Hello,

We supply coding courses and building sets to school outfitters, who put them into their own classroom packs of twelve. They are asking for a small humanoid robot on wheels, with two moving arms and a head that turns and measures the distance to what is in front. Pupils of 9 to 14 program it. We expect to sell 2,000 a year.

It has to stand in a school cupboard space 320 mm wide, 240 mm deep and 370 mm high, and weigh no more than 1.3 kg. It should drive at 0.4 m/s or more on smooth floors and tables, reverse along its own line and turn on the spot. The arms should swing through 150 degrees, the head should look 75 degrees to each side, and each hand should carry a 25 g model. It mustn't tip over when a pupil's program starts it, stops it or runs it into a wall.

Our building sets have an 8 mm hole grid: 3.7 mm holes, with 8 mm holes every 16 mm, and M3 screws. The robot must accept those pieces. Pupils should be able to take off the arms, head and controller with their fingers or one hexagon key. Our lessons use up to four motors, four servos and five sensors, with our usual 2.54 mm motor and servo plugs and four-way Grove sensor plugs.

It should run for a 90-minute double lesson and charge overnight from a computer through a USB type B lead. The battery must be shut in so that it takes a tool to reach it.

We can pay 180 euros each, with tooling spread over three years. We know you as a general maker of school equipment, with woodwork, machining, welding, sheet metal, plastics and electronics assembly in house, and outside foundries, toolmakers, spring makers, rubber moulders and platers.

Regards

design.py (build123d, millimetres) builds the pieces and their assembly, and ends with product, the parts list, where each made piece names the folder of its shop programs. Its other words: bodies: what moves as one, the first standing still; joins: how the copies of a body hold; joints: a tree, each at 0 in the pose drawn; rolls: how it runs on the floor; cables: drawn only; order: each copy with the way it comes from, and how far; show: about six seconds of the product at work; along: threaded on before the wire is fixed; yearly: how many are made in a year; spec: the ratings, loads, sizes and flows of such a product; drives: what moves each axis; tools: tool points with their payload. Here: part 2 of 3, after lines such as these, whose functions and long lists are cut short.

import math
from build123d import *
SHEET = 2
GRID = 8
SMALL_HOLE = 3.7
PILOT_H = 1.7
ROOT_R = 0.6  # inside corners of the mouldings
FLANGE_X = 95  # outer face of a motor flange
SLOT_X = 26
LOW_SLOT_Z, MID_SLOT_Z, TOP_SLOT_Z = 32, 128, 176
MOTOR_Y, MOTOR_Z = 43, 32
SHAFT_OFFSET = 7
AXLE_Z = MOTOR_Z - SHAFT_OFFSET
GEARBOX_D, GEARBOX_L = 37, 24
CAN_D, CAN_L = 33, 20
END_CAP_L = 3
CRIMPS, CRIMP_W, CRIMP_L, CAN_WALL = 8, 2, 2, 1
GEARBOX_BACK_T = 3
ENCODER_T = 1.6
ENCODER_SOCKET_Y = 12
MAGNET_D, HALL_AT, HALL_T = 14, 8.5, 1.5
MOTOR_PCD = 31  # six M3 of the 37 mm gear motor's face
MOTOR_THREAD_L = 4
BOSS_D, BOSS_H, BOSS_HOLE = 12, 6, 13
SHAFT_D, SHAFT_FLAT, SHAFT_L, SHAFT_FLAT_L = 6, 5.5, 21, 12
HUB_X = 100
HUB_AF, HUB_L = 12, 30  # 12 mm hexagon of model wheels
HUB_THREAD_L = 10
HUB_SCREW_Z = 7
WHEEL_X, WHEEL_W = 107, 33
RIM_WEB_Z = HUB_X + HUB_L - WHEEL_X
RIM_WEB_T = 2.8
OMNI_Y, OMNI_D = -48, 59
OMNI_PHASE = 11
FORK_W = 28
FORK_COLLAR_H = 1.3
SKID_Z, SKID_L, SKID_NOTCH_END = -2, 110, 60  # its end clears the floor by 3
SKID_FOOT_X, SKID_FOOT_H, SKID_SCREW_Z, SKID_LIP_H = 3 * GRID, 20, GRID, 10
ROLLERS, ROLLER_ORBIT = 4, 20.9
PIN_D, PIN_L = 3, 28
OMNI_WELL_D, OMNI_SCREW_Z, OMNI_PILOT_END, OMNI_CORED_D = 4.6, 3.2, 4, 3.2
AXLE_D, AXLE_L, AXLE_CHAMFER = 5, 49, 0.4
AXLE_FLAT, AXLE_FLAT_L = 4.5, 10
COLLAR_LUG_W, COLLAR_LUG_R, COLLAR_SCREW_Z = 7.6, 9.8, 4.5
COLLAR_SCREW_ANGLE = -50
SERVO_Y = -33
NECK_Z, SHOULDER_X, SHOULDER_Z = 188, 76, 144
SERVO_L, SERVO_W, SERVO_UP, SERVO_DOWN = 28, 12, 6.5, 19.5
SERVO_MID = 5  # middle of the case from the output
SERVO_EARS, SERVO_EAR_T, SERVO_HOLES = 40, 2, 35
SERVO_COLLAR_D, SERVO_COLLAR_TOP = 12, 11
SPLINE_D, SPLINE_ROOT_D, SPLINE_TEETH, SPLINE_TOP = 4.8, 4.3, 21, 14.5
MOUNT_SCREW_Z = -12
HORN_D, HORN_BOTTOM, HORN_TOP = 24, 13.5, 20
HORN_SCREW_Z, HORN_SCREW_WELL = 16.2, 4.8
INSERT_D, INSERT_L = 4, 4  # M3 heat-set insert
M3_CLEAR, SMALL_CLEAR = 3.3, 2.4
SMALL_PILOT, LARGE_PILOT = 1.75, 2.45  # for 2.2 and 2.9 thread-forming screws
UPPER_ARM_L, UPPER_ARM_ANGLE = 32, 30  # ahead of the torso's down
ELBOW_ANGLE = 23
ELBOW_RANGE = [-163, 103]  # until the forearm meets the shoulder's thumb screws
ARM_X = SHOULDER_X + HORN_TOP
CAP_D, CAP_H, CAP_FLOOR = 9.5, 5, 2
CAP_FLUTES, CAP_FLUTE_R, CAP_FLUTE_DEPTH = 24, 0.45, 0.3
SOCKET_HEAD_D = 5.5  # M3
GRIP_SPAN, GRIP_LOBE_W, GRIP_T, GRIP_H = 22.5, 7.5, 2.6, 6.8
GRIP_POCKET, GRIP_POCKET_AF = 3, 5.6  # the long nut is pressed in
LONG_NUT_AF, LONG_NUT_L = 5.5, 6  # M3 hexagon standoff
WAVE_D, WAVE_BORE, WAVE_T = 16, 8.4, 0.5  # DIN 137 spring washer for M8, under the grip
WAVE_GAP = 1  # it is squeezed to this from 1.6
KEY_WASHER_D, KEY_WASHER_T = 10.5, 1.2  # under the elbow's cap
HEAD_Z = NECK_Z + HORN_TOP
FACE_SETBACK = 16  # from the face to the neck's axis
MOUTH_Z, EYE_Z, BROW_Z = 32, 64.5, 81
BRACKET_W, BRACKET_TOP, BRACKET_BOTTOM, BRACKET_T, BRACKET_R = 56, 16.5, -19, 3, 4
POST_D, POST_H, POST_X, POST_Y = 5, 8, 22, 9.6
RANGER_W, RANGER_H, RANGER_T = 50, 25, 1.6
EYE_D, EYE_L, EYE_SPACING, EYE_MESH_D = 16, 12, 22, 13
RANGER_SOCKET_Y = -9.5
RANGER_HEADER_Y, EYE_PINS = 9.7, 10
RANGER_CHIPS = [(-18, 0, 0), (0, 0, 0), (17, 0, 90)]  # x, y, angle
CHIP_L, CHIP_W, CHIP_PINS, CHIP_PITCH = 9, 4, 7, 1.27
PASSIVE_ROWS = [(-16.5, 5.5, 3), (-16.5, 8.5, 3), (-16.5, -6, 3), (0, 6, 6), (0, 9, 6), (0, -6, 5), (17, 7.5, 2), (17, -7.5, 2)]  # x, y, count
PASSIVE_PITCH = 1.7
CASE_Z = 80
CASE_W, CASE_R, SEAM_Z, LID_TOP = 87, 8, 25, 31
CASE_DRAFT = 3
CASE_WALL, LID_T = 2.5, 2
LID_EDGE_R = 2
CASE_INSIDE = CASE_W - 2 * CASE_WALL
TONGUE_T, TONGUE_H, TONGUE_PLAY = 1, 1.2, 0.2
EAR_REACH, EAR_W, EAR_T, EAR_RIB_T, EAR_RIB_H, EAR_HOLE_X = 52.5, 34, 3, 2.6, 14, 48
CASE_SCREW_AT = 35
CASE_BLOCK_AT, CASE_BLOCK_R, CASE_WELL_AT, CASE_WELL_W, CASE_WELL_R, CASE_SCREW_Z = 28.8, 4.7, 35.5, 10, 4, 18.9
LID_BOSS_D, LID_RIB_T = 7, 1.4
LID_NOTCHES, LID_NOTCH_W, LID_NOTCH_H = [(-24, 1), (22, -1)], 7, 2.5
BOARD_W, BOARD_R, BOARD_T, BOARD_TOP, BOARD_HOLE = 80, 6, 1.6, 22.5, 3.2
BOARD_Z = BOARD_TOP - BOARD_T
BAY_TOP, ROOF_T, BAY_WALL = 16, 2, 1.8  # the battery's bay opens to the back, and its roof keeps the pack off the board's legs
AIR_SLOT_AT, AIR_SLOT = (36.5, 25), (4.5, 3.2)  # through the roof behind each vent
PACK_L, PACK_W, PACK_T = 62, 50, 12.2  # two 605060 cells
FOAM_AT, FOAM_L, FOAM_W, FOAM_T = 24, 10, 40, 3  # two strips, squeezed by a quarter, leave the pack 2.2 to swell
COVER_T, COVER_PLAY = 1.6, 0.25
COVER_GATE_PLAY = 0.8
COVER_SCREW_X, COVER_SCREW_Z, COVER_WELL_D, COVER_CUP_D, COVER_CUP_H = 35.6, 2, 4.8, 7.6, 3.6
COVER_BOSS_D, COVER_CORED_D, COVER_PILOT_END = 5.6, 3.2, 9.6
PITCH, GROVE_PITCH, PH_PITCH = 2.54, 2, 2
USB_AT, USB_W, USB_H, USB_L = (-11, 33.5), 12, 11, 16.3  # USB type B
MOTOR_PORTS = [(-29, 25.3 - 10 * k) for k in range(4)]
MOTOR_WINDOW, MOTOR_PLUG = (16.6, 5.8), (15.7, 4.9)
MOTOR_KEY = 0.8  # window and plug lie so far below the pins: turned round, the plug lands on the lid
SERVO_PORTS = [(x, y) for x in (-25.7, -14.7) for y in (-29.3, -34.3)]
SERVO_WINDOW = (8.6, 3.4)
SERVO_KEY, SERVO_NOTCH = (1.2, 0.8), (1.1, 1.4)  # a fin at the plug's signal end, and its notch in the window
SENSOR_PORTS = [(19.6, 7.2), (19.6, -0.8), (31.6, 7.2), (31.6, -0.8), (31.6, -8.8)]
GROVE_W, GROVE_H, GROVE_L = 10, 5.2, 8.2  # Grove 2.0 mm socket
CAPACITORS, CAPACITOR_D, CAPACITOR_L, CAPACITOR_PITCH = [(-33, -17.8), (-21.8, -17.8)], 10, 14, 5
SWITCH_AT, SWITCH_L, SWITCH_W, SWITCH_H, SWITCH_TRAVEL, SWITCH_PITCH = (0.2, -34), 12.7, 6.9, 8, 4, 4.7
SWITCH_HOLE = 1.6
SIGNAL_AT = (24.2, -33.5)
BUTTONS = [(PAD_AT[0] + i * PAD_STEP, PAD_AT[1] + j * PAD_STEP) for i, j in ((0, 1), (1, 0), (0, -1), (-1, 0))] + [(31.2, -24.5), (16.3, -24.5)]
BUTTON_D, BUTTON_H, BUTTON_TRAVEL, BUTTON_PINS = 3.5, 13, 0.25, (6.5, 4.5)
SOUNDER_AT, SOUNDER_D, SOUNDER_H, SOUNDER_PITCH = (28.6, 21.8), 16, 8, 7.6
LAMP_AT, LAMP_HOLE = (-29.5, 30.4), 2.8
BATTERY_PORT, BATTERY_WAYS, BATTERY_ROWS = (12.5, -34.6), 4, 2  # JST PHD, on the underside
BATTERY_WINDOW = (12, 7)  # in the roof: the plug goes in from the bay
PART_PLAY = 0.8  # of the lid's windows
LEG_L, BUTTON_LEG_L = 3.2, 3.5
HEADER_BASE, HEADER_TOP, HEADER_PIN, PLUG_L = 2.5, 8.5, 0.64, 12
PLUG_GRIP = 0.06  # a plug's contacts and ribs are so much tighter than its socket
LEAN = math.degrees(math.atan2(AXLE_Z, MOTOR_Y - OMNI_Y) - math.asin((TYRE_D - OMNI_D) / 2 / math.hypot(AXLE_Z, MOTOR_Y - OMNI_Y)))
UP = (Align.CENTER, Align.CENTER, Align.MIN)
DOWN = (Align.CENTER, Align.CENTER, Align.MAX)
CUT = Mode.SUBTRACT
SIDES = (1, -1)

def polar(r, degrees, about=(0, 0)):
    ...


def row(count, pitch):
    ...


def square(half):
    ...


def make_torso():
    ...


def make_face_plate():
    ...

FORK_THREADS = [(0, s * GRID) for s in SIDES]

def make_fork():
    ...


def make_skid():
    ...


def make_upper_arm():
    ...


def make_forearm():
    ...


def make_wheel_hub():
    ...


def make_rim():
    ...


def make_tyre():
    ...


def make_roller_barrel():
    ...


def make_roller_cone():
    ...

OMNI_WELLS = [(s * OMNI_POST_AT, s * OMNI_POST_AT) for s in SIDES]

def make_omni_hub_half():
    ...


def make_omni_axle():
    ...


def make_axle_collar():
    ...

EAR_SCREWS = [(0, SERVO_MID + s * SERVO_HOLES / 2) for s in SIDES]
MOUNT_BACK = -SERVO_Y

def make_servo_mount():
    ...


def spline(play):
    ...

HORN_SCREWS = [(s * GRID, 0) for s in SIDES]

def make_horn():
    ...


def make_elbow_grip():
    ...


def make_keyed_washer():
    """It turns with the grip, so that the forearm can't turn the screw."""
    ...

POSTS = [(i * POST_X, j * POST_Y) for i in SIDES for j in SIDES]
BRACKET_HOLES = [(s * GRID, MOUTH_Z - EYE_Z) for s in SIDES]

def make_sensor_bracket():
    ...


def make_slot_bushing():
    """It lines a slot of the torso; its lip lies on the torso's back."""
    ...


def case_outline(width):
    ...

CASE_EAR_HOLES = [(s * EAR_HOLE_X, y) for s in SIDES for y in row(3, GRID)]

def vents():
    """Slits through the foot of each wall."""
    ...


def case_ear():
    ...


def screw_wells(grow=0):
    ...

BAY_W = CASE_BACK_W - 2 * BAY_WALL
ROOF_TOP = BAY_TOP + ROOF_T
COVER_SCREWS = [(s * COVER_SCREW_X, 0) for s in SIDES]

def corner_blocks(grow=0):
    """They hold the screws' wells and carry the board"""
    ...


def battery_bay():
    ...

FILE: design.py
def make_controller_base():
    with BuildPart() as room:
        extrude(Plane.XY.offset(SEAM_Z + TONGUE_H) * case_outline(CASE_INSIDE), amount=ROOF_TOP - SEAM_Z - TONGUE_H, taper=1)
        fillet(room.edges().group_by(Axis.Z)[0], ROOT_R)
        extrude(corner_blocks(), amount=BOARD_Z, taper=0.6, mode=CUT)
    with BuildPart() as base:
        extrude(Plane.XY.offset(SEAM_Z) * case_outline(CASE_W), amount=-SEAM_Z, taper=CASE_DRAFT)
        extrude(Plane.XY.offset(SEAM_Z) * case_outline(CASE_INSIDE + 2 * TONGUE_T), amount=TONGUE_H)
        with PolarLocations(0, 2):
            add(case_ear())
        add(room.part, mode=CUT)
        add(battery_bay(), mode=CUT)
        with BuildSketch(Plane.XY.offset(BAY_TOP)):
            with Locations(BATTERY_PORT):
                RectangleRounded(*BATTERY_WINDOW, 1)
            with PolarLocations(AIR_SLOT_AT[0], 4):
                with Locations(*[(0, s * AIR_SLOT_AT[1]) for s in SIDES]):
                    RectangleRounded(*AIR_SLOT, 1)
        extrude(amount=ROOF_T, mode=CUT)
        with Locations(*[(x, y, COVER_PILOT_END) for x, y in COVER_SCREWS]):
            Cone(SMALL_PILOT / 2 + 0.03, SMALL_PILOT / 2 - 0.03, COVER_PILOT_END - COVER_CUP_H, align=DOWN, mode=CUT)
            Cone(COVER_CORED_D / 2, COVER_CORED_D / 2 + 0.1, ROOF_TOP - COVER_PILOT_END, align=UP, mode=CUT)
        add(screw_wells(), mode=CUT)
        with Locations(*square(CASE_SCREW_AT)):
            Cylinder(BOARD_HOLE / 2, BOARD_Z, align=UP, mode=CUT)
        with Locations(*CASE_EAR_HOLES):
            Cylinder(SMALL_HOLE / 2, EAR_T + 1, align=UP, mode=CUT)
        add(vents(), mode=CUT)
    return base.part


def make_battery_cover():
    """It lies flush in the controller's back"""
    with BuildPart() as cover:
        with BuildSketch():
            add(case_outline(BAY_W - 2 * COVER_PLAY))
            add(corner_blocks(COVER_PLAY), mode=CUT)
            with Locations((0, BAY_W / 2 - COVER_GATE_PLAY)):
                Rectangle(BAY_W, COVER_GATE_PLAY, align=(Align.CENTER, Align.MIN), mode=CUT)
        extrude(amount=COVER_T)
        chamfer(cover.edges().group_by(Axis.Z)[-1], 0.4)
        with Locations(*COVER_SCREWS):
            Cone(COVER_CUP_D / 2, COVER_CUP_D / 2 - 0.05, COVER_CUP_H, align=UP)
            Cylinder(COVER_WELL_D / 2, COVER_SCREW_Z, align=UP, mode=CUT)
            Cylinder(SMALL_CLEAR / 2, COVER_CUP_H, align=UP, mode=CUT)
    return cover.part


def lid_windows():
    with BuildSketch() as windows:
        with Locations(USB_AT):
            Rectangle(USB_W + PART_PLAY, USB_H + PART_PLAY)
        with Locations(*[(x, y - MOTOR_KEY) for x, y in MOTOR_PORTS]):
            Rectangle(*MOTOR_WINDOW)
        with Locations(*SERVO_PORTS):
            Rectangle(*SERVO_WINDOW)
            with Locations((-SERVO_WINDOW[0] / 2, 0)):
                Rectangle(*SERVO_NOTCH, align=(Align.MAX, Align.CENTER))
        for (x0, y0), (x1, y1) in ((SENSOR_PORTS[1], SENSOR_PORTS[2]), (SENSOR_PORTS[4], SENSOR_PORTS[2])):
            with Locations(((x0 + x1) / 2, (y0 + y1) / 2)):
                Rectangle(x1 - x0 + GROVE_W + PART_PLAY, y1 - y0 + GROVE_H + PART_PLAY)
        with Locations(*CAPACITORS):
            Circle((CAPACITOR_D + PART_PLAY) / 2)
        with Locations((Vector(CAPACITORS[0]) + Vector(CAPACITORS[1])) / 2):
            Rectangle(4, 5)
        with Locations(SWITCH_AT):
            Rectangle(SWITCH_L + PART_PLAY, SWITCH_W + PART_PLAY)
        with Locations(SIGNAL_AT):
            Rectangle(PITCH + PART_PLAY, 3 * PITCH + 2 * PART_PLAY)
        with Locations(*BUTTONS):
            Circle((BUTTON_D + PART_PLAY) / 2)
        with Locations(SOUNDER_AT):
            Circle((SOUNDER_D + PART_PLAY) / 2)
        with Locations(LAMP_AT):
            Circle(LAMP_HOLE / 2)
    return windows.sketch


def lid_notches():
    with BuildPart() as notches:
        with BuildSketch(Plane.XY.offset(SEAM_Z)):
            with Locations(*[(x, s * (CASE_INSIDE + CASE_W) / 4) for x, s in LID_NOTCHES]):
                Rectangle(LID_NOTCH_W, 4)
        extrude(amount=LID_NOTCH_H, taper=3)
    return notches.part


LID_INSIDE_Z = LID_TOP - LID_T


def make_controller_lid():
    seam = Plane.XY.offset(SEAM_Z)
    with BuildPart() as room:
        extrude(seam * case_outline(CASE_INSIDE + 0.4), amount=LID_INSIDE_Z - SEAM_Z, taper=1)
        fillet(room.edges().group_by(Axis.Z)[-1], 0.8)
    with BuildPart() as lid:
        extrude(seam * case_outline(CASE_W), amount=LID_TOP - SEAM_Z, taper=1)
        fillet(lid.edges().group_by(Axis.Z)[-1], LID_EDGE_R)
        add(room.part, mode=CUT)
        extrude(seam * case_outline(CASE_INSIDE + 2 * (TONGUE_T + TONGUE_PLAY)), amount=TONGUE_H + TONGUE_PLAY, mode=CUT)
        with Locations(*[(x, y, BOARD_TOP) for x, y in square(CASE_SCREW_AT)]):
            Cone(LID_BOSS_D / 2 - 0.12, LID_BOSS_D / 2, LID_INSIDE_Z - BOARD_TOP, align=UP)
        with BuildSketch(Plane.XY.offset(LID_INSIDE_Z)):
            with PolarLocations(CASE_INSIDE / 2 - 1.7, 4):
                with Locations((0, CASE_SCREW_AT), (0, -CASE_SCREW_AT)):
                    Rectangle(4.6, LID_RIB_T)
        extrude(amount=-2.2, taper=1)
        with Locations(*[(x, y, BOARD_TOP) for x, y in square(CASE_SCREW_AT)]):
            Cone(LARGE_PILOT / 2 + 0.04, LARGE_PILOT / 2 - 0.04, LID_INSIDE_Z - BOARD_TOP, align=UP, mode=CUT)
        extrude(Plane.XY.offset(LID_TOP) * lid_windows(), amount=LID_T + 1, dir=(0, 0, -1), mode=CUT)
        add(lid_notches(), mode=CUT)
    return lid.part


def pins(at, count, pitch, rows=1):
    return [(at[0] + x, at[1] + y) for x in row(count, pitch) for y in row(rows, pitch)]


USB_PINS, USB_PIN_HOLE = [(1.25, 2.71), (-1.25, 2.71), (-1.25, -0.49), (1.25, -0.49)], 0.92  # from the middle of the shell
USB_LEGS, USB_LEG_HOLE = [(s * 6.02, 0) for s in SIDES], 2.3
BATTERY_PINS = pins(BATTERY_PORT, BATTERY_WAYS, PH_PITCH, BATTERY_ROWS)
BUTTON_LEGS = [(i * BUTTON_PINS[0] / 2, j * BUTTON_PINS[1] / 2) for i in SIDES for j in SIDES]
shifted = lambda points, at: [(x + at[0], y + at[1]) for x, y in points]
BOARD_DRILLS = [
    (BOARD_HOLE, square(CASE_SCREW_AT)),
    (USB_PIN_HOLE, shifted(USB_PINS, USB_AT)),
    (USB_LEG_HOLE, shifted(USB_LEGS, USB_AT)),
    (1, [p for at in MOTOR_PORTS for p in pins(at, 6, PITCH)] + [p for at in SERVO_PORTS for p in pins(at, 3, PITCH)] + pins(SIGNAL_AT, 1, PITCH, 3)),
    (1, [p for at in CAPACITORS for p in pins(at, 2, CAPACITOR_PITCH)] + pins(SOUNDER_AT, 2, SOUNDER_PITCH)),
    (0.76, [p for at in SENSOR_PORTS for p in pins(at, 4, GROVE_PITCH)]),
    (0.75, BATTERY_PINS),
    (1.1, [p for at in BUTTONS for p in shifted(BUTTON_LEGS, at)]),
    (SWITCH_HOLE, pins(SWITCH_AT, 3, SWITCH_PITCH)),
]


def make_main_board():
    with BuildPart() as board:
        with BuildSketch():
            RectangleRounded(BOARD_W, BOARD_W, BOARD_R)
            for d, points in BOARD_DRILLS:
                with Locations(*points):
                    Circle(d / 2, mode=CUT)
        extrude(amount=BOARD_T)
    return board.part


# ======== Bought units
MOTOR_THREADS = [polar(MOTOR_PCD / 2, 60 * k, (0, SHAFT_OFFSET)) for k in range(6)]
CAN_END = -GEARBOX_L - CAN_L
ENCODER_Z = CAN_END - END_CAP_L - ENCODER_T


def crimps():
    """The end cap's lugs, which lie in notches in the can's edge."""
    with BuildPart() as lugs:
        with BuildSketch():
            with PolarLocations(CAN_D / 2, CRIMPS, 180 / CRIMPS):
                Rectangle(2 * CAN_WALL, CRIMP_W)
        extrude(amount=CRIMP_L)
    return lugs.part


def make_gear_motor():
    with BuildPart() as motor:
        with Locations((0, SHAFT_OFFSET)):
            Cylinder(GEARBOX_D / 2, GEARBOX_L, align=DOWN)
            chamfer(motor.edges().filter_by(GeomType.CIRCLE), 0.5)
            with Locations((0, 0, GEARBOX_BACK_T - GEARBOX_L)):
                Torus(GEARBOX_D / 2, 0.2, mode=CUT)  # seam of the gearbox's back plate
            Cylinder(CAN_D / 2, -CAN_END, align=DOWN)
            with Locations((0, 0, CAN_END)):
                add(crimps(), mode=CUT)
        Cylinder(BOSS_D / 2, BOSS_H, align=UP)
        Cylinder(SHAFT_D / 2 + 0.02, 2 * BOSS_H, mode=CUT)
        with Locations(*MOTOR_THREADS):
            Cylinder(1.5, MOTOR_THREAD_L, align=DOWN, mode=CUT)
    return motor.part


def make_motor_shaft():
    with BuildPart() as shaft:
        with Locations((0, 0, SHAFT_L)):
            Cylinder(SHAFT_D / 2 - 0.01, SHAFT_L + BOSS_H - 0.1, align=DOWN)
        chamfer(shaft.edges().group_by(Axis.Z)[-1], 0.5)
        with Locations((0, SHAFT_FLAT - SHAFT_D / 2, SHAFT_L)):
            Box(SHAFT_D, SHAFT_D, SHAFT_FLAT_L, align=(Align.CENTER, Align.MIN, Align.MAX), mode=CUT)
    return shaft.part


def make_end_cap():
    with BuildPart() as cap:
        with Locations((0, 0, END_CAP_L)):
            add(crimps())
        Cylinder(CAN_D / 2, END_CAP_L + CRIMP_L, align=UP, mode=Mode.INTERSECT)
        Cylinder(CAN_D / 2, END_CAP_L, align=UP)
    return cap.part


def make_disc(d, thickness):
    with BuildPart() as disc:
        Cylinder(d / 2, thickness, align=UP)
    return disc.part


def make_block(length, width, height, edge=0.3):
    with BuildPart() as block:
        Box(length, width, height, align=UP)
        fillet(block.edges().filter_by(Axis.Z), edge)
    return block.part


def make_encoder_magnet():
    with BuildPart() as magnet:
        Cylinder(2.5, 1.5, align=DOWN)
        with Locations((0, 0, -1.5)):
            Cylinder(MAGNET_D / 2, 3.5, align=DOWN)
    return magnet.part


def make_hall_sensors():
    """Two sensors, a quarter turn apart, on their holder."""
    with BuildPart() as sensors:
        with BuildSketch():
            SlotArc(Edge.make_circle(HALL_AT, start_angle=45, end_angle=135), HALL_T)
        extrude(amount=0.6)
        with PolarLocations(HALL_AT, 2, 45, 180):
            Box(HALL_T, 4, 4.5, align=UP)
    return sensors.part


def make_solder_joint():
    with BuildPart() as joint:
        Cone(1.2, 0.4, 1.2, align=UP)
    return joint.part


SOCKET_WALL, SOCKET_FLOOR = 0.7, 2


def make_socket(ways, pitch, width, height, legs, rows=1):
    """A shrouded socket with a keyway; its plug comes from +z."""
    length = (ways + 1) * pitch - 0.1
    with BuildPart() as socket:
        Box(length, width, height, align=UP)
        with Locations((0, 0, SOCKET_FLOOR)):
            Box(length - 2 * SOCKET_WALL, width - 2 * SOCKET_WALL, height, align=UP, mode=CUT)
            with Locations((0, -width / 2, 1)):
                Box(length / 2, 2, height, align=UP, mode=CUT)
        with Locations(*[(x, y, -legs) for x, y in pins((0, 0), ways, pitch, rows)]):
            Box(0.5, 0.5, legs + height - 1.5, align=UP)
    return socket.part


def make_socket_plug(ways, pitch, width, height, rows=1):
    length = (ways + 1) * pitch - 0.1
    with BuildPart() as plug:
        with Locations((0, 0, SOCKET_FLOOR)):
            Box(length - 2 * SOCKET_WALL + PLUG_GRIP, width - 2 * SOCKET_WALL + PLUG_GRIP, height, align=UP)
            with Locations((0, SOCKET_WALL - width / 2, 1.2)):
                Box(length / 2 - 0.2, 1.2, height - 1.2, align=UP)  # key
        with Locations(*pins((0, 0), ways, pitch, rows)):
            Box(0.5, 0.5, height - 1, align=UP, mode=CUT)
    return plug.part


def make_pin_header(ways):
    with BuildPart() as header:
        Box(ways * PITCH, PITCH, HEADER_BASE, align=UP)
        with Locations(*[(x, 0, -LEG_L) for x in row(ways, PITCH)]):
            Box(HEADER_PIN, HEADER_PIN, LEG_L + HEADER_TOP, align=UP)
    return header.part


def make_header_plug(ways, outline):
    with BuildPart() as plug:
        extrude(Plane.XY.offset(HEADER_BASE) * outline, amount=PLUG_L)
        with Locations(*pins((0, 0), ways, PITCH)):
            Box(HEADER_PIN - PLUG_GRIP, HEADER_PIN - PLUG_GRIP, HEADER_TOP + 0.5, align=UP, mode=CUT)
    return plug.part


def make_motor_plug():
    with BuildSketch() as outline:
        with Locations((0, -MOTOR_KEY)):
            Rectangle(*MOTOR_PLUG)
    return make_header_plug(6, outline.sketch)


def make_servo_plug():
    with BuildSketch() as outline:
        Rectangle(3 * PITCH, PITCH)
        with Locations((-1.5 * PITCH, 0)):
            Rectangle(*SERVO_KEY, align=(Align.MAX, Align.CENTER))
    return make_header_plug(3, outline.sketch)


def make_signal_socket():
    with BuildPart() as socket:
        Box(PITCH, 3 * PITCH + 0.5, HEADER_TOP, align=UP)
        with Locations(*[(0, y) for y in row(3, PITCH)]):
            Box(0.6, 0.4, LEG_L, align=DOWN)
            with Locations((0, 0, HEADER_TOP)):
                Box(1, 1, 6, align=DOWN, mode=CUT)
    return socket.part


def make_usb_socket():
    with BuildPart() as socket:
        Box(USB_W, USB_H, USB_L, align=UP)
        with BuildSketch(Plane.XY.offset(USB_L)) as mouth:  # USB type B receptacle
            Rectangle(8.45, 7.78)
            chamfer(mouth.vertices().group_by(Axis.Y)[-1], 1.6)
            Rectangle(5.6, 3.18, mode=CUT)
        extrude(amount=-8.9, mode=CUT)
        with Locations(*[Location((s * USB_W / 2, 0, USB_L - 4.5), (0, s * 90, 0)) for s in SIDES]):
            Cone(0.3, 0.8, 0.4, align=DOWN, mode=CUT)  # dimples that hold the shell
        with Locations(*USB_PINS):
            Box(0.5, 0.5, LEG_L, align=DOWN)
        with Locations(*[(x - math.copysign(0.2, x), y) for x, y in USB_LEGS]):
            Box(0.35, 1.8, LEG_L, align=DOWN)
    return socket.part


def make_capacitor():
    with BuildPart() as capacitor:
        Cylinder(CAPACITOR_D / 2, CAPACITOR_L, align=UP)
        fillet(capacitor.edges().group_by(Axis.Z)[-1], 0.5)
        with Locations((0, 0, CAPACITOR_L)):
            Hole(CAPACITOR_D / 2 - 0.6, 0.5)
        with Locations(*pins((0, 0), 2, CAPACITOR_PITCH)):
            Cylinder(0.3, LEG_L, align=DOWN)
    return capacitor.part


def make_capacitor_top():
    with BuildPart() as top:
        with Locations((0, 0, CAPACITOR_L)):
            Cylinder(CAPACITOR_D / 2 - 0.6, 0.5, align=DOWN)
            with PolarLocations(0, 2, 0, 180):
                Box(CAPACITOR_D - 2, 0.25, 0.3, mode=CUT)  # vent
    return top.part


def make_sounder():
    with BuildPart() as sounder:
        Cylinder(SOUNDER_D / 2, SOUNDER_H, align=UP)
        with Locations(*[(*p, SOUNDER_H) for p in [(0, 0)] + [polar(3.75, 45 * k) for k in range(8)]]):
            Hole(0.5, 2)
        with Locations(*pins((0, 0), 2, SOUNDER_PITCH)):
            Cylinder(0.3, LEG_L, align=DOWN)
    return sounder.part


def make_button_body():
    with BuildPart() as body:
        Box(6, 6, 3.5, align=UP)
        with Locations((0, 0, 3.5)):
            Hole(BUTTON_D / 2 + 0.05, 1.3 + BUTTON_TRAVEL)
        with Locations(*[(x - math.copysign(0.15, x), y, -BUTTON_LEG_L) for x, y in BUTTON_LEGS]):
            Box(0.3, 0.7, BUTTON_LEG_L + 1.3, align=UP)
    return body.part


def make_button():
    with BuildPart() as button:
        with Locations((0, 0, BUTTON_H)):
            Cylinder(BUTTON_D / 2, BUTTON_H - 2.2, align=DOWN)
        chamfer(button.edges().group_by(Axis.Z)[-1], 0.2)
    return button.part


def make_switch_body():
    with BuildPart() as body:
        Box(SWITCH_L, SWITCH_W, SWITCH_H, align=UP)
        with Locations((0, 0, SWITCH_H)):
            Box(4 + SWITCH_TRAVEL, 3.1, 1.5, align=DOWN, mode=CUT)
        with Locations(*pins((0, 0), 3, SWITCH_PITCH)):
            Box(1.2, 0.6, LEG_L, align=DOWN)
    return body.part


def make_switch_lever():
    with BuildPart() as lever:
        with Locations((-SWITCH_TRAVEL / 2, 0, SWITCH_H - 1.45)):
            Box(4, 3, 5.5, align=UP)
            with Locations(*[(x, 0, 5.5) for x in row(3, 1.1)]):
                Box(0.4, 4, 0.6, mode=CUT)
    return lever.part


def make_servo_case():
    with BuildPart() as case:
        with Locations((0, SERVO_MID, -SERVO_DOWN)):
            Box(SERVO_W, SERVO_L, SERVO_DOWN + SERVO_UP, align=UP)
        fillet(case.edges().filter_by(Axis.Z), 0.6)
        with BuildSketch():
            with Locations((0, SERVO_MID)):
                RectangleRounded(SERVO_W, SERVO_EARS, 0.6)
            with Locations(*EAR_SCREWS):
                Circle(SMALL_CLEAR / 2, mode=CUT)
            with Locations(*[(0, SERVO_MID + s * SERVO_EARS / 2) for s in SIDES]):
                Rectangle(1.2, 4, mode=CUT)
        extrude(amount=SERVO_EAR_T)
        Cylinder(SERVO_COLLAR_D / 2 - 0.1, SERVO_COLLAR_TOP, align=UP)
        with Locations((0, SERVO_COLLAR_D / 2 + 1)):
            Cylinder(3.5, SERVO_UP + 2.5, align=UP)  # over the last gear stage
        with Locations((0, 0, SERVO_COLLAR_TOP)):
            Hole(SPLINE_D / 2 + 0.03, 4)
    return case.part


def make_servo_output():
    with BuildPart() as output:
        with Locations((0, 0, SERVO_COLLAR_TOP - 3.95)):
            Cylinder(SPLINE_D / 2, 4.2, align=UP)
        extrude(Plane.XY.offset(SPLINE_TOP) * spline(0), amount=SPLINE_TOP - SERVO_COLLAR_TOP, dir=(0, 0, -1))
        with Locations((0, 0, SPLINE_TOP)):
            Hole(1, 5)  # M2
    return output.part


def make_ranger_board():
    with BuildPart() as board:
        with BuildSketch():
            RectangleRounded(RANGER_W, RANGER_H, 1)
            with Locations(*POSTS):
                Circle(SMALL_CLEAR / 2, mode=CUT)
        extrude(amount=RANGER_T)
    return board.part


def make_legs(count, pitch, length, height):
    """A row of legs that lie along y and are joined under their part."""
    with BuildPart() as legs:
        Box(count * pitch, 0.6, height, align=UP)
        with Locations(*pins((0, 0), count, pitch)):
            Box(0.5, length, height, align=UP)
    return legs.part


def make_ranger_can():
    with BuildPart() as can:
        Cylinder(EYE_D / 2, EYE_L, align=DOWN)
        with Locations((0, 0, -EYE_L)):
            Cylinder(EYE_MESH_D / 2, 1, align=UP, mode=CUT)
    return can.part


# ======== Standard parts
def make_screw(d, length, head_d, head_h, dome, key):
    """A screw with a hexagon socket, or with a cross recess if it has no key size."""
    with BuildPart() as screw:
        Cylinder(head_d / 2, head_h, align=UP)
        fillet(screw.edges().group_by(Axis.Z)[-1], dome)
        Cylinder(d / 2, length, align=DOWN)
        chamfer(screw.edges().group_by(Axis.Z)[0], 0.12 * d)
        with BuildSketch(Plane.XY.offset(head_h)):
            if key:
                RegularPolygon(key / 2, 6, major_radius=False)
            else:
                Rectangle(0.55 * head_d, 0.25 * d)
                Rectangle(0.25 * d, 0.55 * head_d)
        extrude(amount=-0.55 * head_h, mode=CUT)
    return screw.part


def make_socket_screw(length):
    return make_screw(3, length, SOCKET_HEAD_D, CAP_H - CAP_FLOOR, 0.3, 2.5)


def make_thumb_cap():
    with BuildPart() as cap:
        Cylinder(CAP_D / 2, CAP_H, align=UP)
        fillet(cap.edges().group_by(Axis.Z)[-1], 0.7)
        with PolarLocations(CAP_D / 2 - CAP_FLUTE_DEPTH + CAP_FLUTE_R, CAP_FLUTES):
            Cylinder(CAP_FLUTE_R, CAP_H, align=UP, mode=CUT)
        with Locations((0, 0, CAP_H)):
            CounterBoreHole(1.5, SOCKET_HEAD_D / 2, CAP_H - CAP_FLOOR)
    return cap.part


def make_wave_washer():
    """Drawn flat"""
    with BuildPart() as washer:
        Cylinder(WAVE_D / 2, WAVE_T, align=UP)
        Hole(WAVE_BORE / 2)
    return washer.part


def make_set_screw(d, length):
    with BuildPart() as screw:
        Cylinder(d / 2, length, align=DOWN)
        chamfer(screw.edges().group_by(Axis.Z)[0], 0.12 * d)
        with BuildSketch():
            RegularPolygon(d / 4, 6, major_radius=False)
        extrude(amount=-1.5, mode=CUT)
    return screw.part


NUT_AF, NUT_H, NUT_WASHER_D, NUT_WASHER_T, NUT_TEETH = 5.5, 2.4, 7, 0.5, 8  # M3 keps nut


def make_lock_nut():
    with BuildPart() as nut:
        Cylinder(NUT_WASHER_D / 2, NUT_WASHER_T, align=UP)
        with PolarLocations(NUT_WASHER_D / 2, NUT_TEETH):
            Box(1.2, 1, NUT_WASHER_T, align=UP, mode=CUT)
        with BuildSketch(Plane.XY.offset(NUT_WASHER_T)):
            RegularPolygon(NUT_AF / 2, 6, major_radius=False)
        extrude(amount=NUT_H)
        Hole(1.5)
    return nut.part


def make_long_nut():
    with BuildPart() as nut:
        Cylinder(0.59 * LONG_NUT_AF, LONG_NUT_L, align=UP)
        chamfer(nut.edges().filter_by(GeomType.CIRCLE), 0.08 * LONG_NUT_AF)
        with BuildSketch():
            RegularPolygon(LONG_NUT_AF / 2, 6, major_radius=False, rotation=30)
        extrude(amount=LONG_NUT_L, mode=Mode.INTERSECT)
        Hole(1.5)
    return nut.part


def make_insert():
    with BuildPart() as insert:
        Cylinder(INSERT_D / 2, INSERT_L, align=DOWN)
        Hole(1.5)
    return insert.part


def make_roller_pin():
    with BuildPart() as pin:
        Cylinder(PIN_D / 2, PIN_L, align=UP)
        chamfer(pin.edges().filter_by(GeomType.CIRCLE), 0.3)
    return pin.part


# ======== Places
STANCE = Pos(0, 0, OMNI_D / 2) * Rot(-LEAN, 0, 0) * Pos(0, -OMNI_Y, 0)
FLIP = Rot(180, 0, 0)


def frame(origin, x_dir, z_dir):
    return STANCE * Plane(origin=origin, x_dir=x_dir, z_dir=z_dir).location


def rearward(x, y, z):
    return frame((x, y, z), (-1, 0, 0), (0, 1, 0))


def forward(x, y, z):
    return frame((x, y, z), (1, 0, 0), (0, -1, 0))


def outward(side, x, y, z):
    return frame((side * x, y, z), (0, side, 0), (side, 0, 0))


def arm_plate(x, at, angle):
    return frame((x, *at), (0, *polar(1, -90 - angle)), (1, 0, 0))


MOTORS = [outward(s, FLANGE_X - SHEET, MOTOR_Y, AXLE_Z) for s in SIDES]
ENCODERS = [m * Pos(0, SHAFT_OFFSET, ENCODER_Z) for m in MOTORS]
ENCODER_SOCKET = (6, PH_PITCH, 4.8, 6)
ENCODER_SOCKETS = [e * Pos(0, ENCODER_SOCKET_Y - 4, -ENCODER_SOCKET[2] / 2) * Rot(-90, 0, 0) * Rot(0, 0, 180) for e in ENCODERS]
MOTOR_SCREWS = [m * Pos(*p, SHEET) for m in MOTORS for p in MOTOR_THREADS[::2]]
HUBS = [outward(s, HUB_X, MOTOR_Y, AXLE_Z) for s in SIDES]
HUB_SCREWS = [h * Pos(0, SHAFT_FLAT - SHAFT_D / 2 + 4, HUB_SCREW_Z) * Rot(-90, 0, 0) for h in HUBS]
WHEELS = [outward(s, WHEEL_X, MOTOR_Y, AXLE_Z) for s in SIDES]
BUSHINGS = [rearward(s * SLOT_X, SHEET, z) for s in SIDES for z in (LOW_SLOT_Z, MID_SLOT_Z, TOP_SLOT_Z)]
SKID = STANCE * Pos(0, SHEET, SKID_Z)
SKID_SCREWS = [rearward(s * SKID_FOOT_X, 2 * SHEET, SKID_SCREW_Z) for s in SIDES]
FORK = forward(0, 0, 0)
OMNI = outward(1, 0, OMNI_Y, 0) * Rot(0, 0, -OMNI_PHASE)
ROLLER_PLACES = [OMNI * Rot(0, 0, 360 * k / ROLLERS) * Pos(ROLLER_ORBIT, 0, 0) * Rot(90, 0, 0) for k in range(ROLLERS)]
AXLE = STANCE * Pos(0, OMNI_Y, 0) * Rot(COLLAR_SCREW_ANGLE - 90, 0, 0)
COLLARS = [frame((s * FORK_W / 2, OMNI_Y, 0), (0, *polar(1, COLLAR_SCREW_ANGLE)), (s, 0, 0)) for s in SIDES]
COLLAR_SCREWS = [c * Pos(AXLE_FLAT - AXLE_D / 2 + 8, 0, COLLAR_SCREW_Z) * Rot(0, 90, 0) for c in COLLARS]
SERVOS = [frame((s * SHOULDER_X, SERVO_Y, SHOULDER_Z), (0, 0, -s), (s, 0, 0)) for s in SIDES] + [STANCE * Pos(0, SERVO_Y, NECK_Z)]
HORNS = [servo * Rot(0, 0, turn) for servo, turn in zip(SERVOS, (90, 90, 0))]
MOUNT_BACKS = [servo * Pos(0, MOUNT_BACK, MOUNT_SCREW_Z) * Rot(-90, 0, 0) for servo in SERVOS]
ELBOW = polar(UPPER_ARM_L, -90 - UPPER_ARM_ANGLE, (SERVO_Y, SHOULDER_Z))
UPPER_ARMS = [arm_plate(s * (ARM_X + SHEET / 2) - SHEET / 2, (SERVO_Y, SHOULDER_Z), UPPER_ARM_ANGLE) for s in SIDES]
FOREARMS = [arm_plate(s * (ARM_X + 1.5 * SHEET) - SHEET / 2, ELBOW, UPPER_ARM_ANGLE + ELBOW_ANGLE) for s in SIDES]
GRIPS = [outward(s, ARM_X - WAVE_GAP, *ELBOW) * FLIP * Rot(0, 0, s * UPPER_ARM_ANGLE) for s in SIDES]
KEYED_WASHERS = [g * FLIP * Pos(0, 0, WAVE_GAP + 2 * SHEET) for g in GRIPS]
HEAD = rearward(0, SERVO_Y - FACE_SETBACK, HEAD_Z)
BRACKET = HEAD * Pos(0, EYE_Z, SHEET)
RANGER = BRACKET * Pos(0, 0, POST_H)
RANGER_SOCKET_PLACE = RANGER * Pos(0, RANGER_SOCKET_Y, -GROVE_H / 2) * Rot(90, 0, 0)
RANGER_BACK = RANGER * Pos(0, 0, RANGER_T)
CHIP_PLACES = [RANGER_BACK * Pos(x, y, 0) * Rot(0, 0, turn) for x, y, turn in RANGER_CHIPS]
PASSIVE_PLACES = [RANGER_BACK * Pos(*p, 0) for x, y, count in PASSIVE_ROWS for p in pins((x, y), count, PASSIVE_PITCH)]
CASE = forward(0, 0, CASE_Z)
ON_BOARD = CASE * Pos(0, 0, BOARD_TOP)
GROVE_SOCKET = (4, GROVE_PITCH, GROVE_H, GROVE_L)
BATTERY_SOCKET = (BATTERY_WAYS, PH_PITCH, 5, 6.5)
BATTERY_SOCKET_PLACE = CASE * Pos(*BATTERY_PORT, BOARD_Z) * FLIP
PACK = CASE * Pos(0, 0, COVER_T)

# Thumb screws: the face that each cap bears on, by the screw's length
THUMBS = {
    "Thumb": (12, [h * Pos(*p, HORN_TOP + SHEET) for h in HORNS for p in HORN_SCREWS] + [HEAD * Pos(s * GRID, MOUTH_Z, 0) * FLIP for s in SIDES]
              + [CASE * Pos(s * EAR_HOLE_X, 0, EAR_T) for s in SIDES] + [FORK * Pos(*p, -SHEET) * FLIP for p in FORK_THREADS] + [m * Pos(0, 0, SHEET) for m in MOUNT_BACKS]),
    "Elbow": (16, [w * Pos(0, 0, KEY_WASHER_T) for w in KEYED_WASHERS]),
}
NUTS = ([BRACKET * Pos(*p, BRACKET_T) for p in BRACKET_HOLES] + [CASE * Pos(s * EAR_HOLE_X, 0, -SHEET) * FLIP for s in SIDES]
        + [forward(s * SKID_FOOT_X, 0, SKID_SCREW_Z) for s in SIDES])
INSERTS = ([h * Pos(*p, HORN_TOP) for h in HORNS for p in HORN_SCREWS] + [c * Pos(COLLAR_LUG_R - 0.3, 0, COLLAR_SCREW_Z) * Rot(0, 90, 0) for c in COLLARS]
           + [m * Pos(0, 0, PILOT_H) for m in MOUNT_BACKS])


def copies(piece, places):
    return [place * piece for place in places]


def on_board(points):
    return [ON_BOARD * Pos(*p, 0) for p in points]


def thumb_screws(kind):
    length, places = THUMBS[kind]
    return copies(make_socket_screw(length), [p * Pos(0, 0, CAP_FLOOR) for p in places])


if __name__ == "__main__":
    small_tapping_screw, thumb_cap = make_screw(2.2, 6.5, 4.2, 1.8, 1, None), make_thumb_cap()
    assembly = Compound(children=[
        rearward(0, 0, 0) * make_torso(),  # Torso-1
        *copies(make_slot_bushing(), BUSHINGS),  # Slot bushing
        *copies(make_gear_motor(), MOTORS),  # Gear motor
        *copies(make_motor_shaft(), MOTORS),  # Motor shaft
        *copies(make_end_cap(), [e * Pos(0, 0, ENCODER_T) for e in ENCODERS]),  # Motor end cap
        *copies(make_disc(CAN_D, ENCODER_T), ENCODERS),  # Encoder board
        *copies(make_encoder_magnet(), ENCODERS),  # Encoder magnet
        *copies(make_hall_sensors(), [e * FLIP for e in ENCODERS]),  # Hall sensors
        *copies(make_socket(*ENCODER_SOCKET, 0), ENCODER_SOCKETS),  # Encoder socket
        *copies(make_socket_plug(*ENCODER_SOCKET), ENCODER_SOCKETS),  # Encoder plug
        *copies(make_screw(3, 5, 5.7, 1.65, 1.35, 2), MOTOR_SCREWS),  # Motor screw
        *copies(make_wheel_hub(), HUBS),  # Wheel hub
        *copies(make_set_screw(3, 4), HUB_SCREWS),  # Hub set screw
        *copies(make_rim(), WHEELS),  # Rim
        *copies(make_tyre(), [w * Pos(0, 0, WHEEL_W / 2) for w in WHEELS]),  # Tyre
        *copies(make_screw(4, 10, 7.6, 2.2, 1.8, 2.5), [w * Pos(0, 0, RIM_WEB_Z + RIM_WEB_T) for w in WHEELS]),  # Wheel screw
        FORK * make_fork(),  # Fork-1
        SKID * make_skid(),  # Skid-1
        *copies(make_screw(3, 8, 5.7, 1.65, 1.35, 2), SKID_SCREWS),  # Skid screw
        *copies(make_omni_hub_half(), [OMNI, OMNI * FLIP]),  # Omni hub half
        *copies(small_tapping_screw, [OMNI * Pos(*p, OMNI_SCREW_Z) for p in OMNI_WELLS]),  # Omni screw
        *copies(make_roller_pin(), [r * Pos(0, 0, -PIN_L / 2) for r in ROLLER_PLACES]),  # Roller pin
        *copies(make_roller_barrel(), ROLLER_PLACES),  # Roller barrel
        *copies(make_roller_cone(), [place for r in ROLLER_PLACES for place in (r, r * FLIP)]),  # Roller cone
        AXLE * make_omni_axle(),  # Omni axle-1
        *copies(make_axle_collar(), COLLARS),  # Axle collar
        *copies(make_set_screw(3, 8), COLLAR_SCREWS),  # Collar set screw
        *copies(make_servo_mount(), SERVOS),  # Servo mount
        *copies(make_servo_case(), SERVOS),  # Servo case
        *copies(make_servo_output(), HORNS),  # Servo output

        *copies(small_tapping_screw, [s * Pos(*p, SERVO_EAR_T) for s in SERVOS for p in EAR_SCREWS]),  # Servo screw
        *copies(make_horn(), HORNS),  # Horn
        *copies(make_screw(2, 5, 4, 1.6, 0.9, None), [h * Pos(0, 0, HORN_SCREW_Z) for h in HORNS]),  # Spline screw
        *copies(make_upper_arm(), UPPER_ARMS),  # Upper arm
        *copies(make_forearm(), FOREARMS),  # Forearm
        *copies(make_elbow_grip(), GRIPS),  # Elbow grip
        *copies(make_wave_washer(), [g * Pos(0, 0, -WAVE_GAP) for g in GRIPS]),  # Wave washer
        *copies(make_keyed_washer(), KEYED_WASHERS),  # Keyed washer
        HEAD * make_face_plate(),  # Face-1
        BRACKET * make_sensor_bracket(),  # Sensor bracket-1
        RANGER * make_ranger_board(),  # Ranger board-1
        *copies(make_ranger_can(), [RANGER * Pos(s * EYE_SPACING / 2, 0, 0) for s in SIDES]),  # Ranger can
        *copies(make_disc(EYE_MESH_D, 0.6), [RANGER * Pos(s * EYE_SPACING / 2, 0, 0.4 - EYE_L) for s in SIDES]),  # Ranger mesh
        *copies(make_block(CHIP_L, CHIP_W, 1.2), [c * Pos(0, 0, 0.3) for c in CHIP_PLACES]),  # Ranger chip
        *copies(make_legs(CHIP_PINS, CHIP_PITCH, CHIP_W + 2, 0.3), CHIP_PLACES),  # Ranger chip legs
        *copies(make_block(0.8, 1.6, 0.6, 0.1), PASSIVE_PLACES),  # Ranger passive
        *copies(make_solder_joint(), [RANGER_BACK * Pos(i * EYE_SPACING / 2, j * EYE_PINS / 2, 0) for i in SIDES for j in SIDES]),  # Ranger joint
        RANGER * Pos(0, RANGER_HEADER_Y, -0.5) * FLIP * make_block(GROVE_W, 4, 3.5),  # Ranger header-1
        RANGER * Pos(0, RANGER_HEADER_Y - 1.7, 0) * FLIP * make_legs(4, GROVE_PITCH, 7, 0.5),  # Ranger header legs-1
        RANGER_SOCKET_PLACE * make_socket(*GROVE_SOCKET, 0),  # Ranger socket-1
        RANGER_SOCKET_PLACE * make_socket_plug(*GROVE_SOCKET),  # Ranger plug-1
        *copies(small_tapping_screw, [RANGER * Pos(*p, RANGER_T) for p in POSTS]),  # Ranger screw
        CASE * make_controller_base(),  # Controller base-1
        CASE * make_controller_lid(),  # Controller lid-1
        *copies(make_screw(2.9, 9.5, 5.5, 2.4, 1.3, None), [CASE * Pos(*p, CASE_SCREW_Z) * FLIP for p in square(CASE_SCREW_AT)]),  # Case screw
        CASE * make_battery_cover(),  # Battery cover-1
        *copies(small_tapping_screw, [CASE * Pos(*p, COVER_SCREW_Z) * FLIP for p in COVER_SCREWS]),  # Cover screw
        *copies(make_block(FOAM_L, FOAM_W, FOAM_T), [CASE * Pos(s * FOAM_AT, 0, BAY_TOP - FOAM_T) for s in SIDES]),  # Battery pad
        PACK * make_block(PACK_L, PACK_W, PACK_T, 2),  # Battery-1
        CASE * Pos(0, 0, BOARD_Z) * make_main_board(),  # Main board-1
        BATTERY_SOCKET_PLACE * make_socket(*BATTERY_SOCKET, LEG_L, BATTERY_ROWS),  # Battery socket-1
        BATTERY_SOCKET_PLACE * make_socket_plug(*BATTERY_SOCKET, BATTERY_ROWS),  # Battery plug-1
        *copies(make_usb_socket(), on_board([USB_AT])),  # USB socket
        *copies(make_pin_header(6), on_board(MOTOR_PORTS)),  # Motor header
        *copies(make_motor_plug(), on_board(MOTOR_PORTS[:2])),  # Motor plug
        *copies(make_pin_header(3), on_board(SERVO_PORTS)),  # Servo header
        *copies(make_servo_plug(), on_board(SERVO_PORTS[:3])),  # Servo plug
        *copies(make_socket(*GROVE_SOCKET, LEG_L), on_board(SENSOR_PORTS)),  # Sensor socket
        *copies(make_socket_plug(*GROVE_SOCKET), on_board(SENSOR_PORTS[:1])),  # Sensor plug
        *copies(make_signal_socket(), on_board([SIGNAL_AT])),  # Signal socket
        *copies(make_capacitor(), on_board(CAPACITORS)),  # Capacitor
        *copies(make_capacitor_top(), on_board(CAPACITORS)),  # Capacitor top
        *copies(make_sounder(), on_board([SOUNDER_AT])),  # Sounder
        *copies(make_button_body(), on_board(BUTTONS)),  # Button switch
        *copies(make_button(), on_board(BUTTONS[:5])),  # Button
        *copies(make_button(), on_board(BUTTONS[5:])),  # Reset button
        *copies(make_switch_body(), on_board([SWITCH_AT])),  # Power switch
        *copies(make_switch_lever(), on_board([SWITCH_AT])),  # Power switch lever
        *copies(thumb_cap, THUMBS["Thumb"][1]),  # Thumb cap
        *thumb_screws("Thumb"),  # Thumb screw
        *copies(thumb_cap, THUMBS["Elbow"][1]),  # Elbow cap
        *thumb_screws("Elbow"),  # Elbow screw
        *copies(make_lock_nut(), NUTS),  # Lock nut
        *copies(make_long_nut(), [g * Pos(0, 0, GRIP_H - GRIP_POCKET) * Rot(0, 0, 30) for g in GRIPS]),  # Elbow nut
        *copies(make_insert(), INSERTS),  # Insert
    ])


# ======== Product
def point(place, x=0, y=0, z=0):
    return [round(v, 3) for v in (place * Pos(x, y, z)).position]


def way(place, x=0, y=0, z=1):
    return [round(v, 5) for v in (place * Pos(x, y, z)).position - place.position]


def named(piece, *numbers):
    return [f"{piece}-{n}" for n in numbers]


def put(names, place, travel, direction=(0, 0, 1)):
    return {"put": [names] if isinstance(names, str) else names, "from": way(place, *direction), "travel": travel}


def made(folder, material, finish, **more):
    return {"folder": folder, "material": material, "finish": finish, **more}


def bought(name, material, finish, grams, **more):
    return {"bought": name, "material": material, "finish": finish, "grams": grams, **more}


def thread(d, pitch, start, end, male=False):
    return {"male": male, "d": d, "pitch": pitch, "from": list(start), "to": list(end)}


SOFT_ALLOY, HARD_ALLOY = "aluminium 5052-H32", "aluminium 6061-T6"
BLUE, SILVER, BLACK, WHITE, CRIMSON = "#17507f anodised", "aluminium", "#1c1c1e plastic", "white plastic", "#8e1238 plastic"
GEAR_MOTOR = "gear motor 37 mm with encoder, spur gearbox 45:1, 7.4 V, 160 rpm and 0.1 A idle, 0.2 N m, 0.45 N m at 2 A"
SERVO = "hobby servo mini 17 g, metal gears, 5 V, 0.25 N m and 1 A at stall"
RANGER_UNIT = "ultrasonic ranger module 40 kHz, 5 V 10 mA, Grove socket"
CAPACITOR = "electrolytic capacitor 1000 uF 16 V, 10 x 14"
TACT = "tactile switch 6 x 6 x 13, through-hole, 1.6 N"
THUMB = "thumb screw M3 x {}, stainless, hexagon socket, with a knurled acetal head 9.5 x 5 moulded on"
SLIDE = "slide switch SPDT 3 A, 12.7 x 6.9, 4 mm travel, ribbed lever"

# Motor, wheel, set and spline screws are bought with a thread-locking patch, which their names can't say
pieces = {
    "Torso": made("torso", SOFT_ALLOY, BLUE),
    "Face": made("face", SOFT_ALLOY, SILVER),
    "Upper arm": made("upper_arm", HARD_ALLOY, SILVER),
    "Forearm": made("forearm", HARD_ALLOY, SILVER),
    "Fork": made("fork", SOFT_ALLOY, BLUE, threads=[thread(3, 0.5, (*p, 0), (*p, SHEET + FORK_COLLAR_H)) for p in FORK_THREADS]),
    "Skid": made("skid", SOFT_ALLOY, BLUE),
    "Slot bushing": made("slot_bushing", "ABS", BLACK),
    "Wheel hub": made("wheel_hub", "brass C360", "brass", threads=[thread(4, 0.7, (0, 0, HUB_L), (0, 0, HUB_L - HUB_THREAD_L)), thread(3, 0.5, (0, HUB_AF / 2, HUB_SCREW_Z), (0, SHAFT_D / 2, HUB_SCREW_Z))]),
    "Rim": made("rim", "ABS", "#c9ccce plastic"),
    "Tyre": made("tyre", "rubber NR", "black rubber"),
    "Omni hub half": made("omni_hub_half", "PA6", BLACK),
    "Roller barrel": made("roller_barrel", "acetal (POM)", "#b9bbbd plastic"),
    "Roller cone": made("roller_cone", "acetal (POM)", "#b9bbbd plastic"),
    "Omni axle": made("omni_axle", "stainless steel 303", "stainless steel"),
    "Axle collar": made("axle_collar", "PA6", BLACK),
    "Servo mount": made("servo_mount", "ABS", BLACK),
    "Horn": made("horn", "PA6-GF30", BLACK),
    "Elbow grip": made("elbow_grip", "PA6", BLACK),
    "Keyed washer": made("keyed_washer", "stainless steel 304", "stainless steel"),
    "Sensor bracket": made("sensor_bracket", "ABS", BLACK),
    "Controller base": made("controller_base", "ABS", CRIMSON),
    "Battery cover": made("battery_cover", "ABS", CRIMSON),
    "Controller lid": made("controller_lid", "PC", "#707276 clear plastic"),
    "Main board": made("main_board", "FR4", "black"),
    "Gear motor": bought(GEAR_MOTOR, "steel", "zinc steel", 146, threads=[thread(3, 0.5, (*p, 0), (*p, -MOTOR_THREAD_L)) for p in MOTOR_THREADS]),
    "Motor shaft": bought(GEAR_MOTOR, "steel", "steel", 6),
    "Motor end cap": bought(GEAR_MOTOR, "pa6", BLACK, 4),
    "Encoder board": bought(GEAR_MOTOR, "FR4", "#17804d plastic", 3),
    "Encoder magnet": bought(GEAR_MOTOR, "ferrite", BLACK, 2),
    "Hall sensors": bought(GEAR_MOTOR, "epoxy", BLACK, 0.1),
    "Encoder socket": bought(GEAR_MOTOR, "pa6", WHITE, 0.4),
    "Servo case": bought(SERVO, "pa6, glass-filled", BLACK, 16),
    "Servo output": bought(SERVO, "brass", "brass", 1, threads=[thread(2, 0.4, (0, 0, SPLINE_TOP), (0, 0, SPLINE_TOP - 5))]),
    "Ranger board": bought(RANGER_UNIT, "FR4", "#163a66 plastic", 4),
    "Ranger can": bought(RANGER_UNIT, "aluminium", "aluminium", 2.2),
    "Ranger mesh": bought(RANGER_UNIT, "pa6", BLACK, 0.1),
    "Ranger chip": bought(RANGER_UNIT, "epoxy", BLACK, 0.1),
    "Ranger chip legs": bought(RANGER_UNIT, "copper", "nickel", 0.05),
    "Ranger passive": bought(RANGER_UNIT, "ceramic", "#b9b2a2 plastic", 0.003),
    "Ranger joint": bought(RANGER_UNIT, "tin", "nickel", 0.02),
    "Ranger header": bought(RANGER_UNIT, "pa6", WHITE, 0.16),
    "Ranger header legs": bought(RANGER_UNIT, "brass", "brass", 0.07),
    "Ranger socket": bought(RANGER_UNIT, "pa6", WHITE, 0.3),
    "Battery": bought("lithium polymer battery pack 2S, 7.4 V, 2.2 Ah, 8 A, with protection board, thermistor and middle tap, in insulating paper and a sleeve", "foil pouch, lithium polymer", "#2d5fb0 plastic", 92),
    "Battery pad": bought("self-adhesive polyurethane foam strip 3 mm, 10 x 40", "foam", "black foam", 0.1),
    "Battery socket": bought("JST PHD header 2 x 4, 2.0 mm, 3 A a pin", "pa6", WHITE, 0.4),
    "Battery plug": bought("JST PHD plug 2 x 4, 2.0 mm, crimped, 3 A a pin", "pa6", WHITE, 0.4),
    "Encoder plug": bought("JST PH plug 6-way, 2.0 mm, crimped", "pa6", WHITE, 0.4),
    "Ranger plug": bought("Grove plug 4-way, 2.0 mm, crimped", "pa6", WHITE, 0.3),
    "Sensor plug": bought("Grove plug 4-way, 2.0 mm, crimped", "pa6", WHITE, 0.3),
    "Motor plug": bought("KK crimp plug 6-way, 2.54 mm, 3 A, polarised by its off-centre contacts", "pa6", BLACK, 0.9),
    "Servo plug": bought("servo plug 3-way, 2.54 mm, 3 A, with a key fin", "pa6", BLACK, 0.4),
    "USB socket": bought("USB type B socket, upright, plain 12 x 11 shell", "steel", "nickel", 3.5),
    "Motor header": bought("pin header 1 x 6, 2.54 mm, 3 A", "pa6 and brass", BLACK, 0.4),
    "Servo header": bought("pin header 1 x 3, 2.54 mm, 3 A", "pa6 and brass", BLACK, 0.2),
    "Sensor socket": bought("Grove socket 4-way, 2.0 mm, upright", "pa6 and brass", WHITE, 0.4),
    "Signal socket": bought("pin socket 1 x 3, 2.54 mm, 3 A", "pa6 and brass", BLACK, 0.3),
    "Capacitor": bought(CAPACITOR, "aluminium in a sleeve", "#3a3122 plastic", 1.7),
    "Capacitor top": bought(CAPACITOR, "aluminium", "aluminium", 0.1),
    "Sounder": bought("piezo sounder 16 x 8, 5 V 10 mA", "pa6", "#2a2a2d plastic", 1.5),
    "Button switch": bought(TACT, "pa6", BLACK, 0.25),
    "Button": bought(TACT, "pom", BLACK, 0.13),
    "Reset button": bought(TACT, "pom", "#e01e2a plastic", 0.13),
    "Power switch": bought(SLIDE, "steel", "nickel", 1.8),
    "Power switch lever": bought(SLIDE, "pom", "#a9abad plastic", 0.2),
    "Motor screw": {"bought": "ISO7380 M3x5", "finish": "blackened steel"},
    "Skid screw": {"bought": "ISO7380 M3x8", "finish": "blackened steel"},
    "Wheel screw": {"bought": "ISO7380 M4x10", "finish": "blackened steel"},
    "Hub set screw": {"bought": "ISO4026 M3x4"},
    "Collar set screw": {"bought": "ISO4026 M3x8"},
    "Roller pin": {"bought": f"ISO2338 {PIN_D}x{PIN_L}"},
    "Servo screw": {"bought": "TAPPING 2.2x6.5", "finish": "zinc steel"},
    "Omni screw": {"bought": "TAPPING 2.2x6.5", "finish": "blackened steel"},
    "Ranger screw": {"bought": "TAPPING 2.2x6.5", "finish": "blackened steel"},
    "Cover screw": {"bought": "TAPPING 2.2x6.5", "finish": "zinc steel"},
    "Case screw": {"bought": "TAPPING 2.9x9.5", "finish": "zinc steel"},
    "Spline screw": {"bought": "ISO7045 M2x5"},
    **{f"{kind} cap": bought(THUMB.format(length - CAP_FLOOR), "acetal", BLACK, 0.35) for kind, (length, _) in THUMBS.items()},
    **{f"{kind} screw": bought(THUMB.format(length - CAP_FLOOR), "stainless steel", "stainless steel", round(0.45 + 0.045 * length, 2), threads=[thread(3, 0.5, (0, 0, -CAP_FLOOR), (0, 0, -length), male=True)])
       for kind, (length, _) in THUMBS.items()},
    "Wave washer": {"bought": "DIN137 M8", "finish": "blackened steel"},
    "Lock nut": bought("keps nut M3, free-running, with a captive toothed lock washer", "steel", "zinc steel", 0.48, threads=[thread(3, 0.5, (0, 0, 0), (0, 0, NUT_WASHER_T + NUT_H))]),
    "Elbow nut": bought("hexagon standoff M3 x 6, female-female, 5.5 across flats, brass", "brass", "nickel", 1.05, threads=[thread(3, 0.5, (0, 0, 0), (0, 0, LONG_NUT_L))]),
    "Insert": {"bought": "INSERT M3x4"},
}

CAPPED = [([f"{kind} cap-{n}", f"{kind} screw-{n}"], place) for kind, (_, places) in THUMBS.items() for n, place in enumerate(places, 1)]
LIMBS = ((1, "left"), (2, "right"))


def thumb(*numbers):
    """The cap and the screw of each of these thumb screws: 1 to 6 at the horns, 7, 8 mouth, 9, 10 controller, 11, 12 fork, 13 to 15 mounts, 16, 17 elbows."""
    return [name for n in numbers for name in CAPPED[n - 1][0]]


def on_horn(n):
    return [f"Servo output-{n}", f"Horn-{n}", f"Spline screw-{n}", *named("Insert", 2 * n - 1, 2 * n), *thumb(2 * n - 1, 2 * n)]


RANGER_PARTS = [f"Ranger {part}-{n + 1}" for part, count in (("board", 1), ("socket", 1), ("header", 1), ("header legs", 1), ("can", 2), ("mesh", 2), ("joint", 4), ("chip", len(RANGER_CHIPS)),
                                                             ("chip legs", len(RANGER_CHIPS)), ("passive", len(PASSIVE_PLACES))) for n in range(count)]
BUTTON_CAPS = named("Button", 1, 2, 3, 4, 5) + ["Reset button-1"]
SOLDERED = ["USB socket-1", "Signal socket-1", "Sounder-1", "Power switch-1", *named("Capacitor", 1, 2), *named("Motor header", 1, 2, 3, 4), *named("Servo header", 1, 2, 3, 4),
            *named("Sensor socket", 1, 2, 3, 4, 5), *named("Button switch", 1, 2, 3, 4, 5, 6)]
PLUGS = [("Sensor plug-1", "Sensor socket-1"), ("Ranger plug-1", "Ranger socket-1"), ("Battery plug-1", "Battery socket-1"),
         *[(f"Encoder plug-{n}", f"Encoder socket-{n}") for n in (1, 2)], *[(f"Motor plug-{n}", f"Motor header-{n}") for n in (1, 2)], *[(f"Servo plug-{n}", f"Servo header-{n}") for n in (1, 2, 3)]]
roller = lambda n: [f"Roller pin-{n}", f"Roller barrel-{n}", *named("Roller cone", 2 * n - 1, 2 * n)]
EACH_ROLLER = range(1, ROLLERS + 1)

bodies = {
    "torso": ["Torso-1"],  # also takes the encoders' magnets, which turn with the armatures, and the six buttons, which move 0.25 in their switches
    **{f"{side} wheel": [f"{piece}-{n}" for piece in ("Motor shaft", "Wheel hub", "Hub set screw", "Rim", "Tyre", "Wheel screw")] for n, side in LIMBS},
    "omni wheel": named("Omni hub half", 1, 2) + named("Omni screw", 1, 2),
    **{f"roller {n}": roller(n) for n in EACH_ROLLER},
    **{f"{side} upper arm": on_horn(n) + [f"Upper arm-{n}", f"Elbow grip-{n}", f"Elbow nut-{n}", f"Wave washer-{n}", f"Keyed washer-{n}", *thumb(15 + n)] for n, side in LIMBS},
    **{f"{side} forearm": [f"Forearm-{n}"] for n, side in LIMBS},
    "head": on_horn(3) + ["Face-1", "Sensor bracket-1", "Ranger plug-1", *RANGER_PARTS, *named("Ranger screw", 1, 2, 3, 4), *named("Lock nut", 1, 2), *thumb(7, 8)],
    "power lever": ["Power switch lever-1"],
}

# The tyres are stretched onto their rims and held between the lips, for which no join has a word; they are drawn at their moulded size
joins = [
    *[[f"Insert-{n + 1}", host, "press"] for n, host in enumerate(named("Horn", 1, 1, 2, 2, 3, 3) + named("Axle collar", 1, 2) + named("Servo mount", 1, 2, 3))],  # knurled inserts, set with heat
    *[[f"Elbow nut-{n}", f"Elbow grip-{n}", "press"] for n in (1, 2)],
    *[[roller(n)[0], part, "press"] for n in EACH_ROLLER for part in roller(n)[1:]],
    *[[part, "Main board-1", "solder"] for part in SOLDERED + ["Battery socket-1"]],
    *[[plug, socket, "press"] for plug, socket in PLUGS],  # held by their sprung contacts and pulled off by hand
    *[[pad, "Controller base-1", "glue"] for pad in named("Battery pad", 1, 2)],
    *[[bushing, "Torso-1", "glue"] for bushing in named("Slot bushing", 1, 2, 3, 4, 5, 6)],
]

ACROSS = [1, 0, 0]
joints = [
    *[{"name": f"{side} wheel", "type": "hinge", "on": "torso", "moves": f"{side} wheel", "at": point(WHEELS[n - 1], z=WHEEL_W / 2), "axis": ACROSS} for n, side in LIMBS],
    {"name": "omni wheel", "type": "hinge", "on": "torso", "moves": "omni wheel", "at": point(OMNI), "axis": ACROSS},
    *[{"name": f"roller {n}", "type": "hinge", "on": "omni wheel", "moves": f"roller {n}", "at": point(ROLLER_PLACES[n - 1]), "axis": way(ROLLER_PLACES[n - 1])} for n in EACH_ROLLER],
    *[{"name": f"{side} shoulder", "type": "hinge", "on": "torso", "moves": f"{side} upper arm", "at": point(SERVOS[n - 1], z=SERVO_COLLAR_TOP), "axis": [-1, 0, 0], "range": [-60, 120]} for n, side in LIMBS],
    *[{"name": f"{side} elbow", "type": "hinge", "on": f"{side} upper arm", "moves": f"{side} forearm", "at": point(FOREARMS[n - 1], z=SHEET / 2), "axis": [-1, 0, 0], "range": ELBOW_RANGE,
       "holds_by": [f"Forearm-{n}", f"Upper arm-{n}"]} for n, side in LIMBS],
    {"name": "neck", "type": "hinge", "on": "torso", "moves": "head", "at": point(SERVOS[2], z=SERVO_COLLAR_TOP), "axis": way(SERVOS[2]), "range": [-90, 90]},
    {"name": "power", "type": "slide", "on": "torso", "moves": "power lever", "at": point(ON_BOARD, *SWITCH_AT, SWITCH_H), "axis": ACROSS, "range": [0, SWITCH_TRAVEL],
     "holds_by": ["Power switch lever-1", "Power switch-1"]},
]
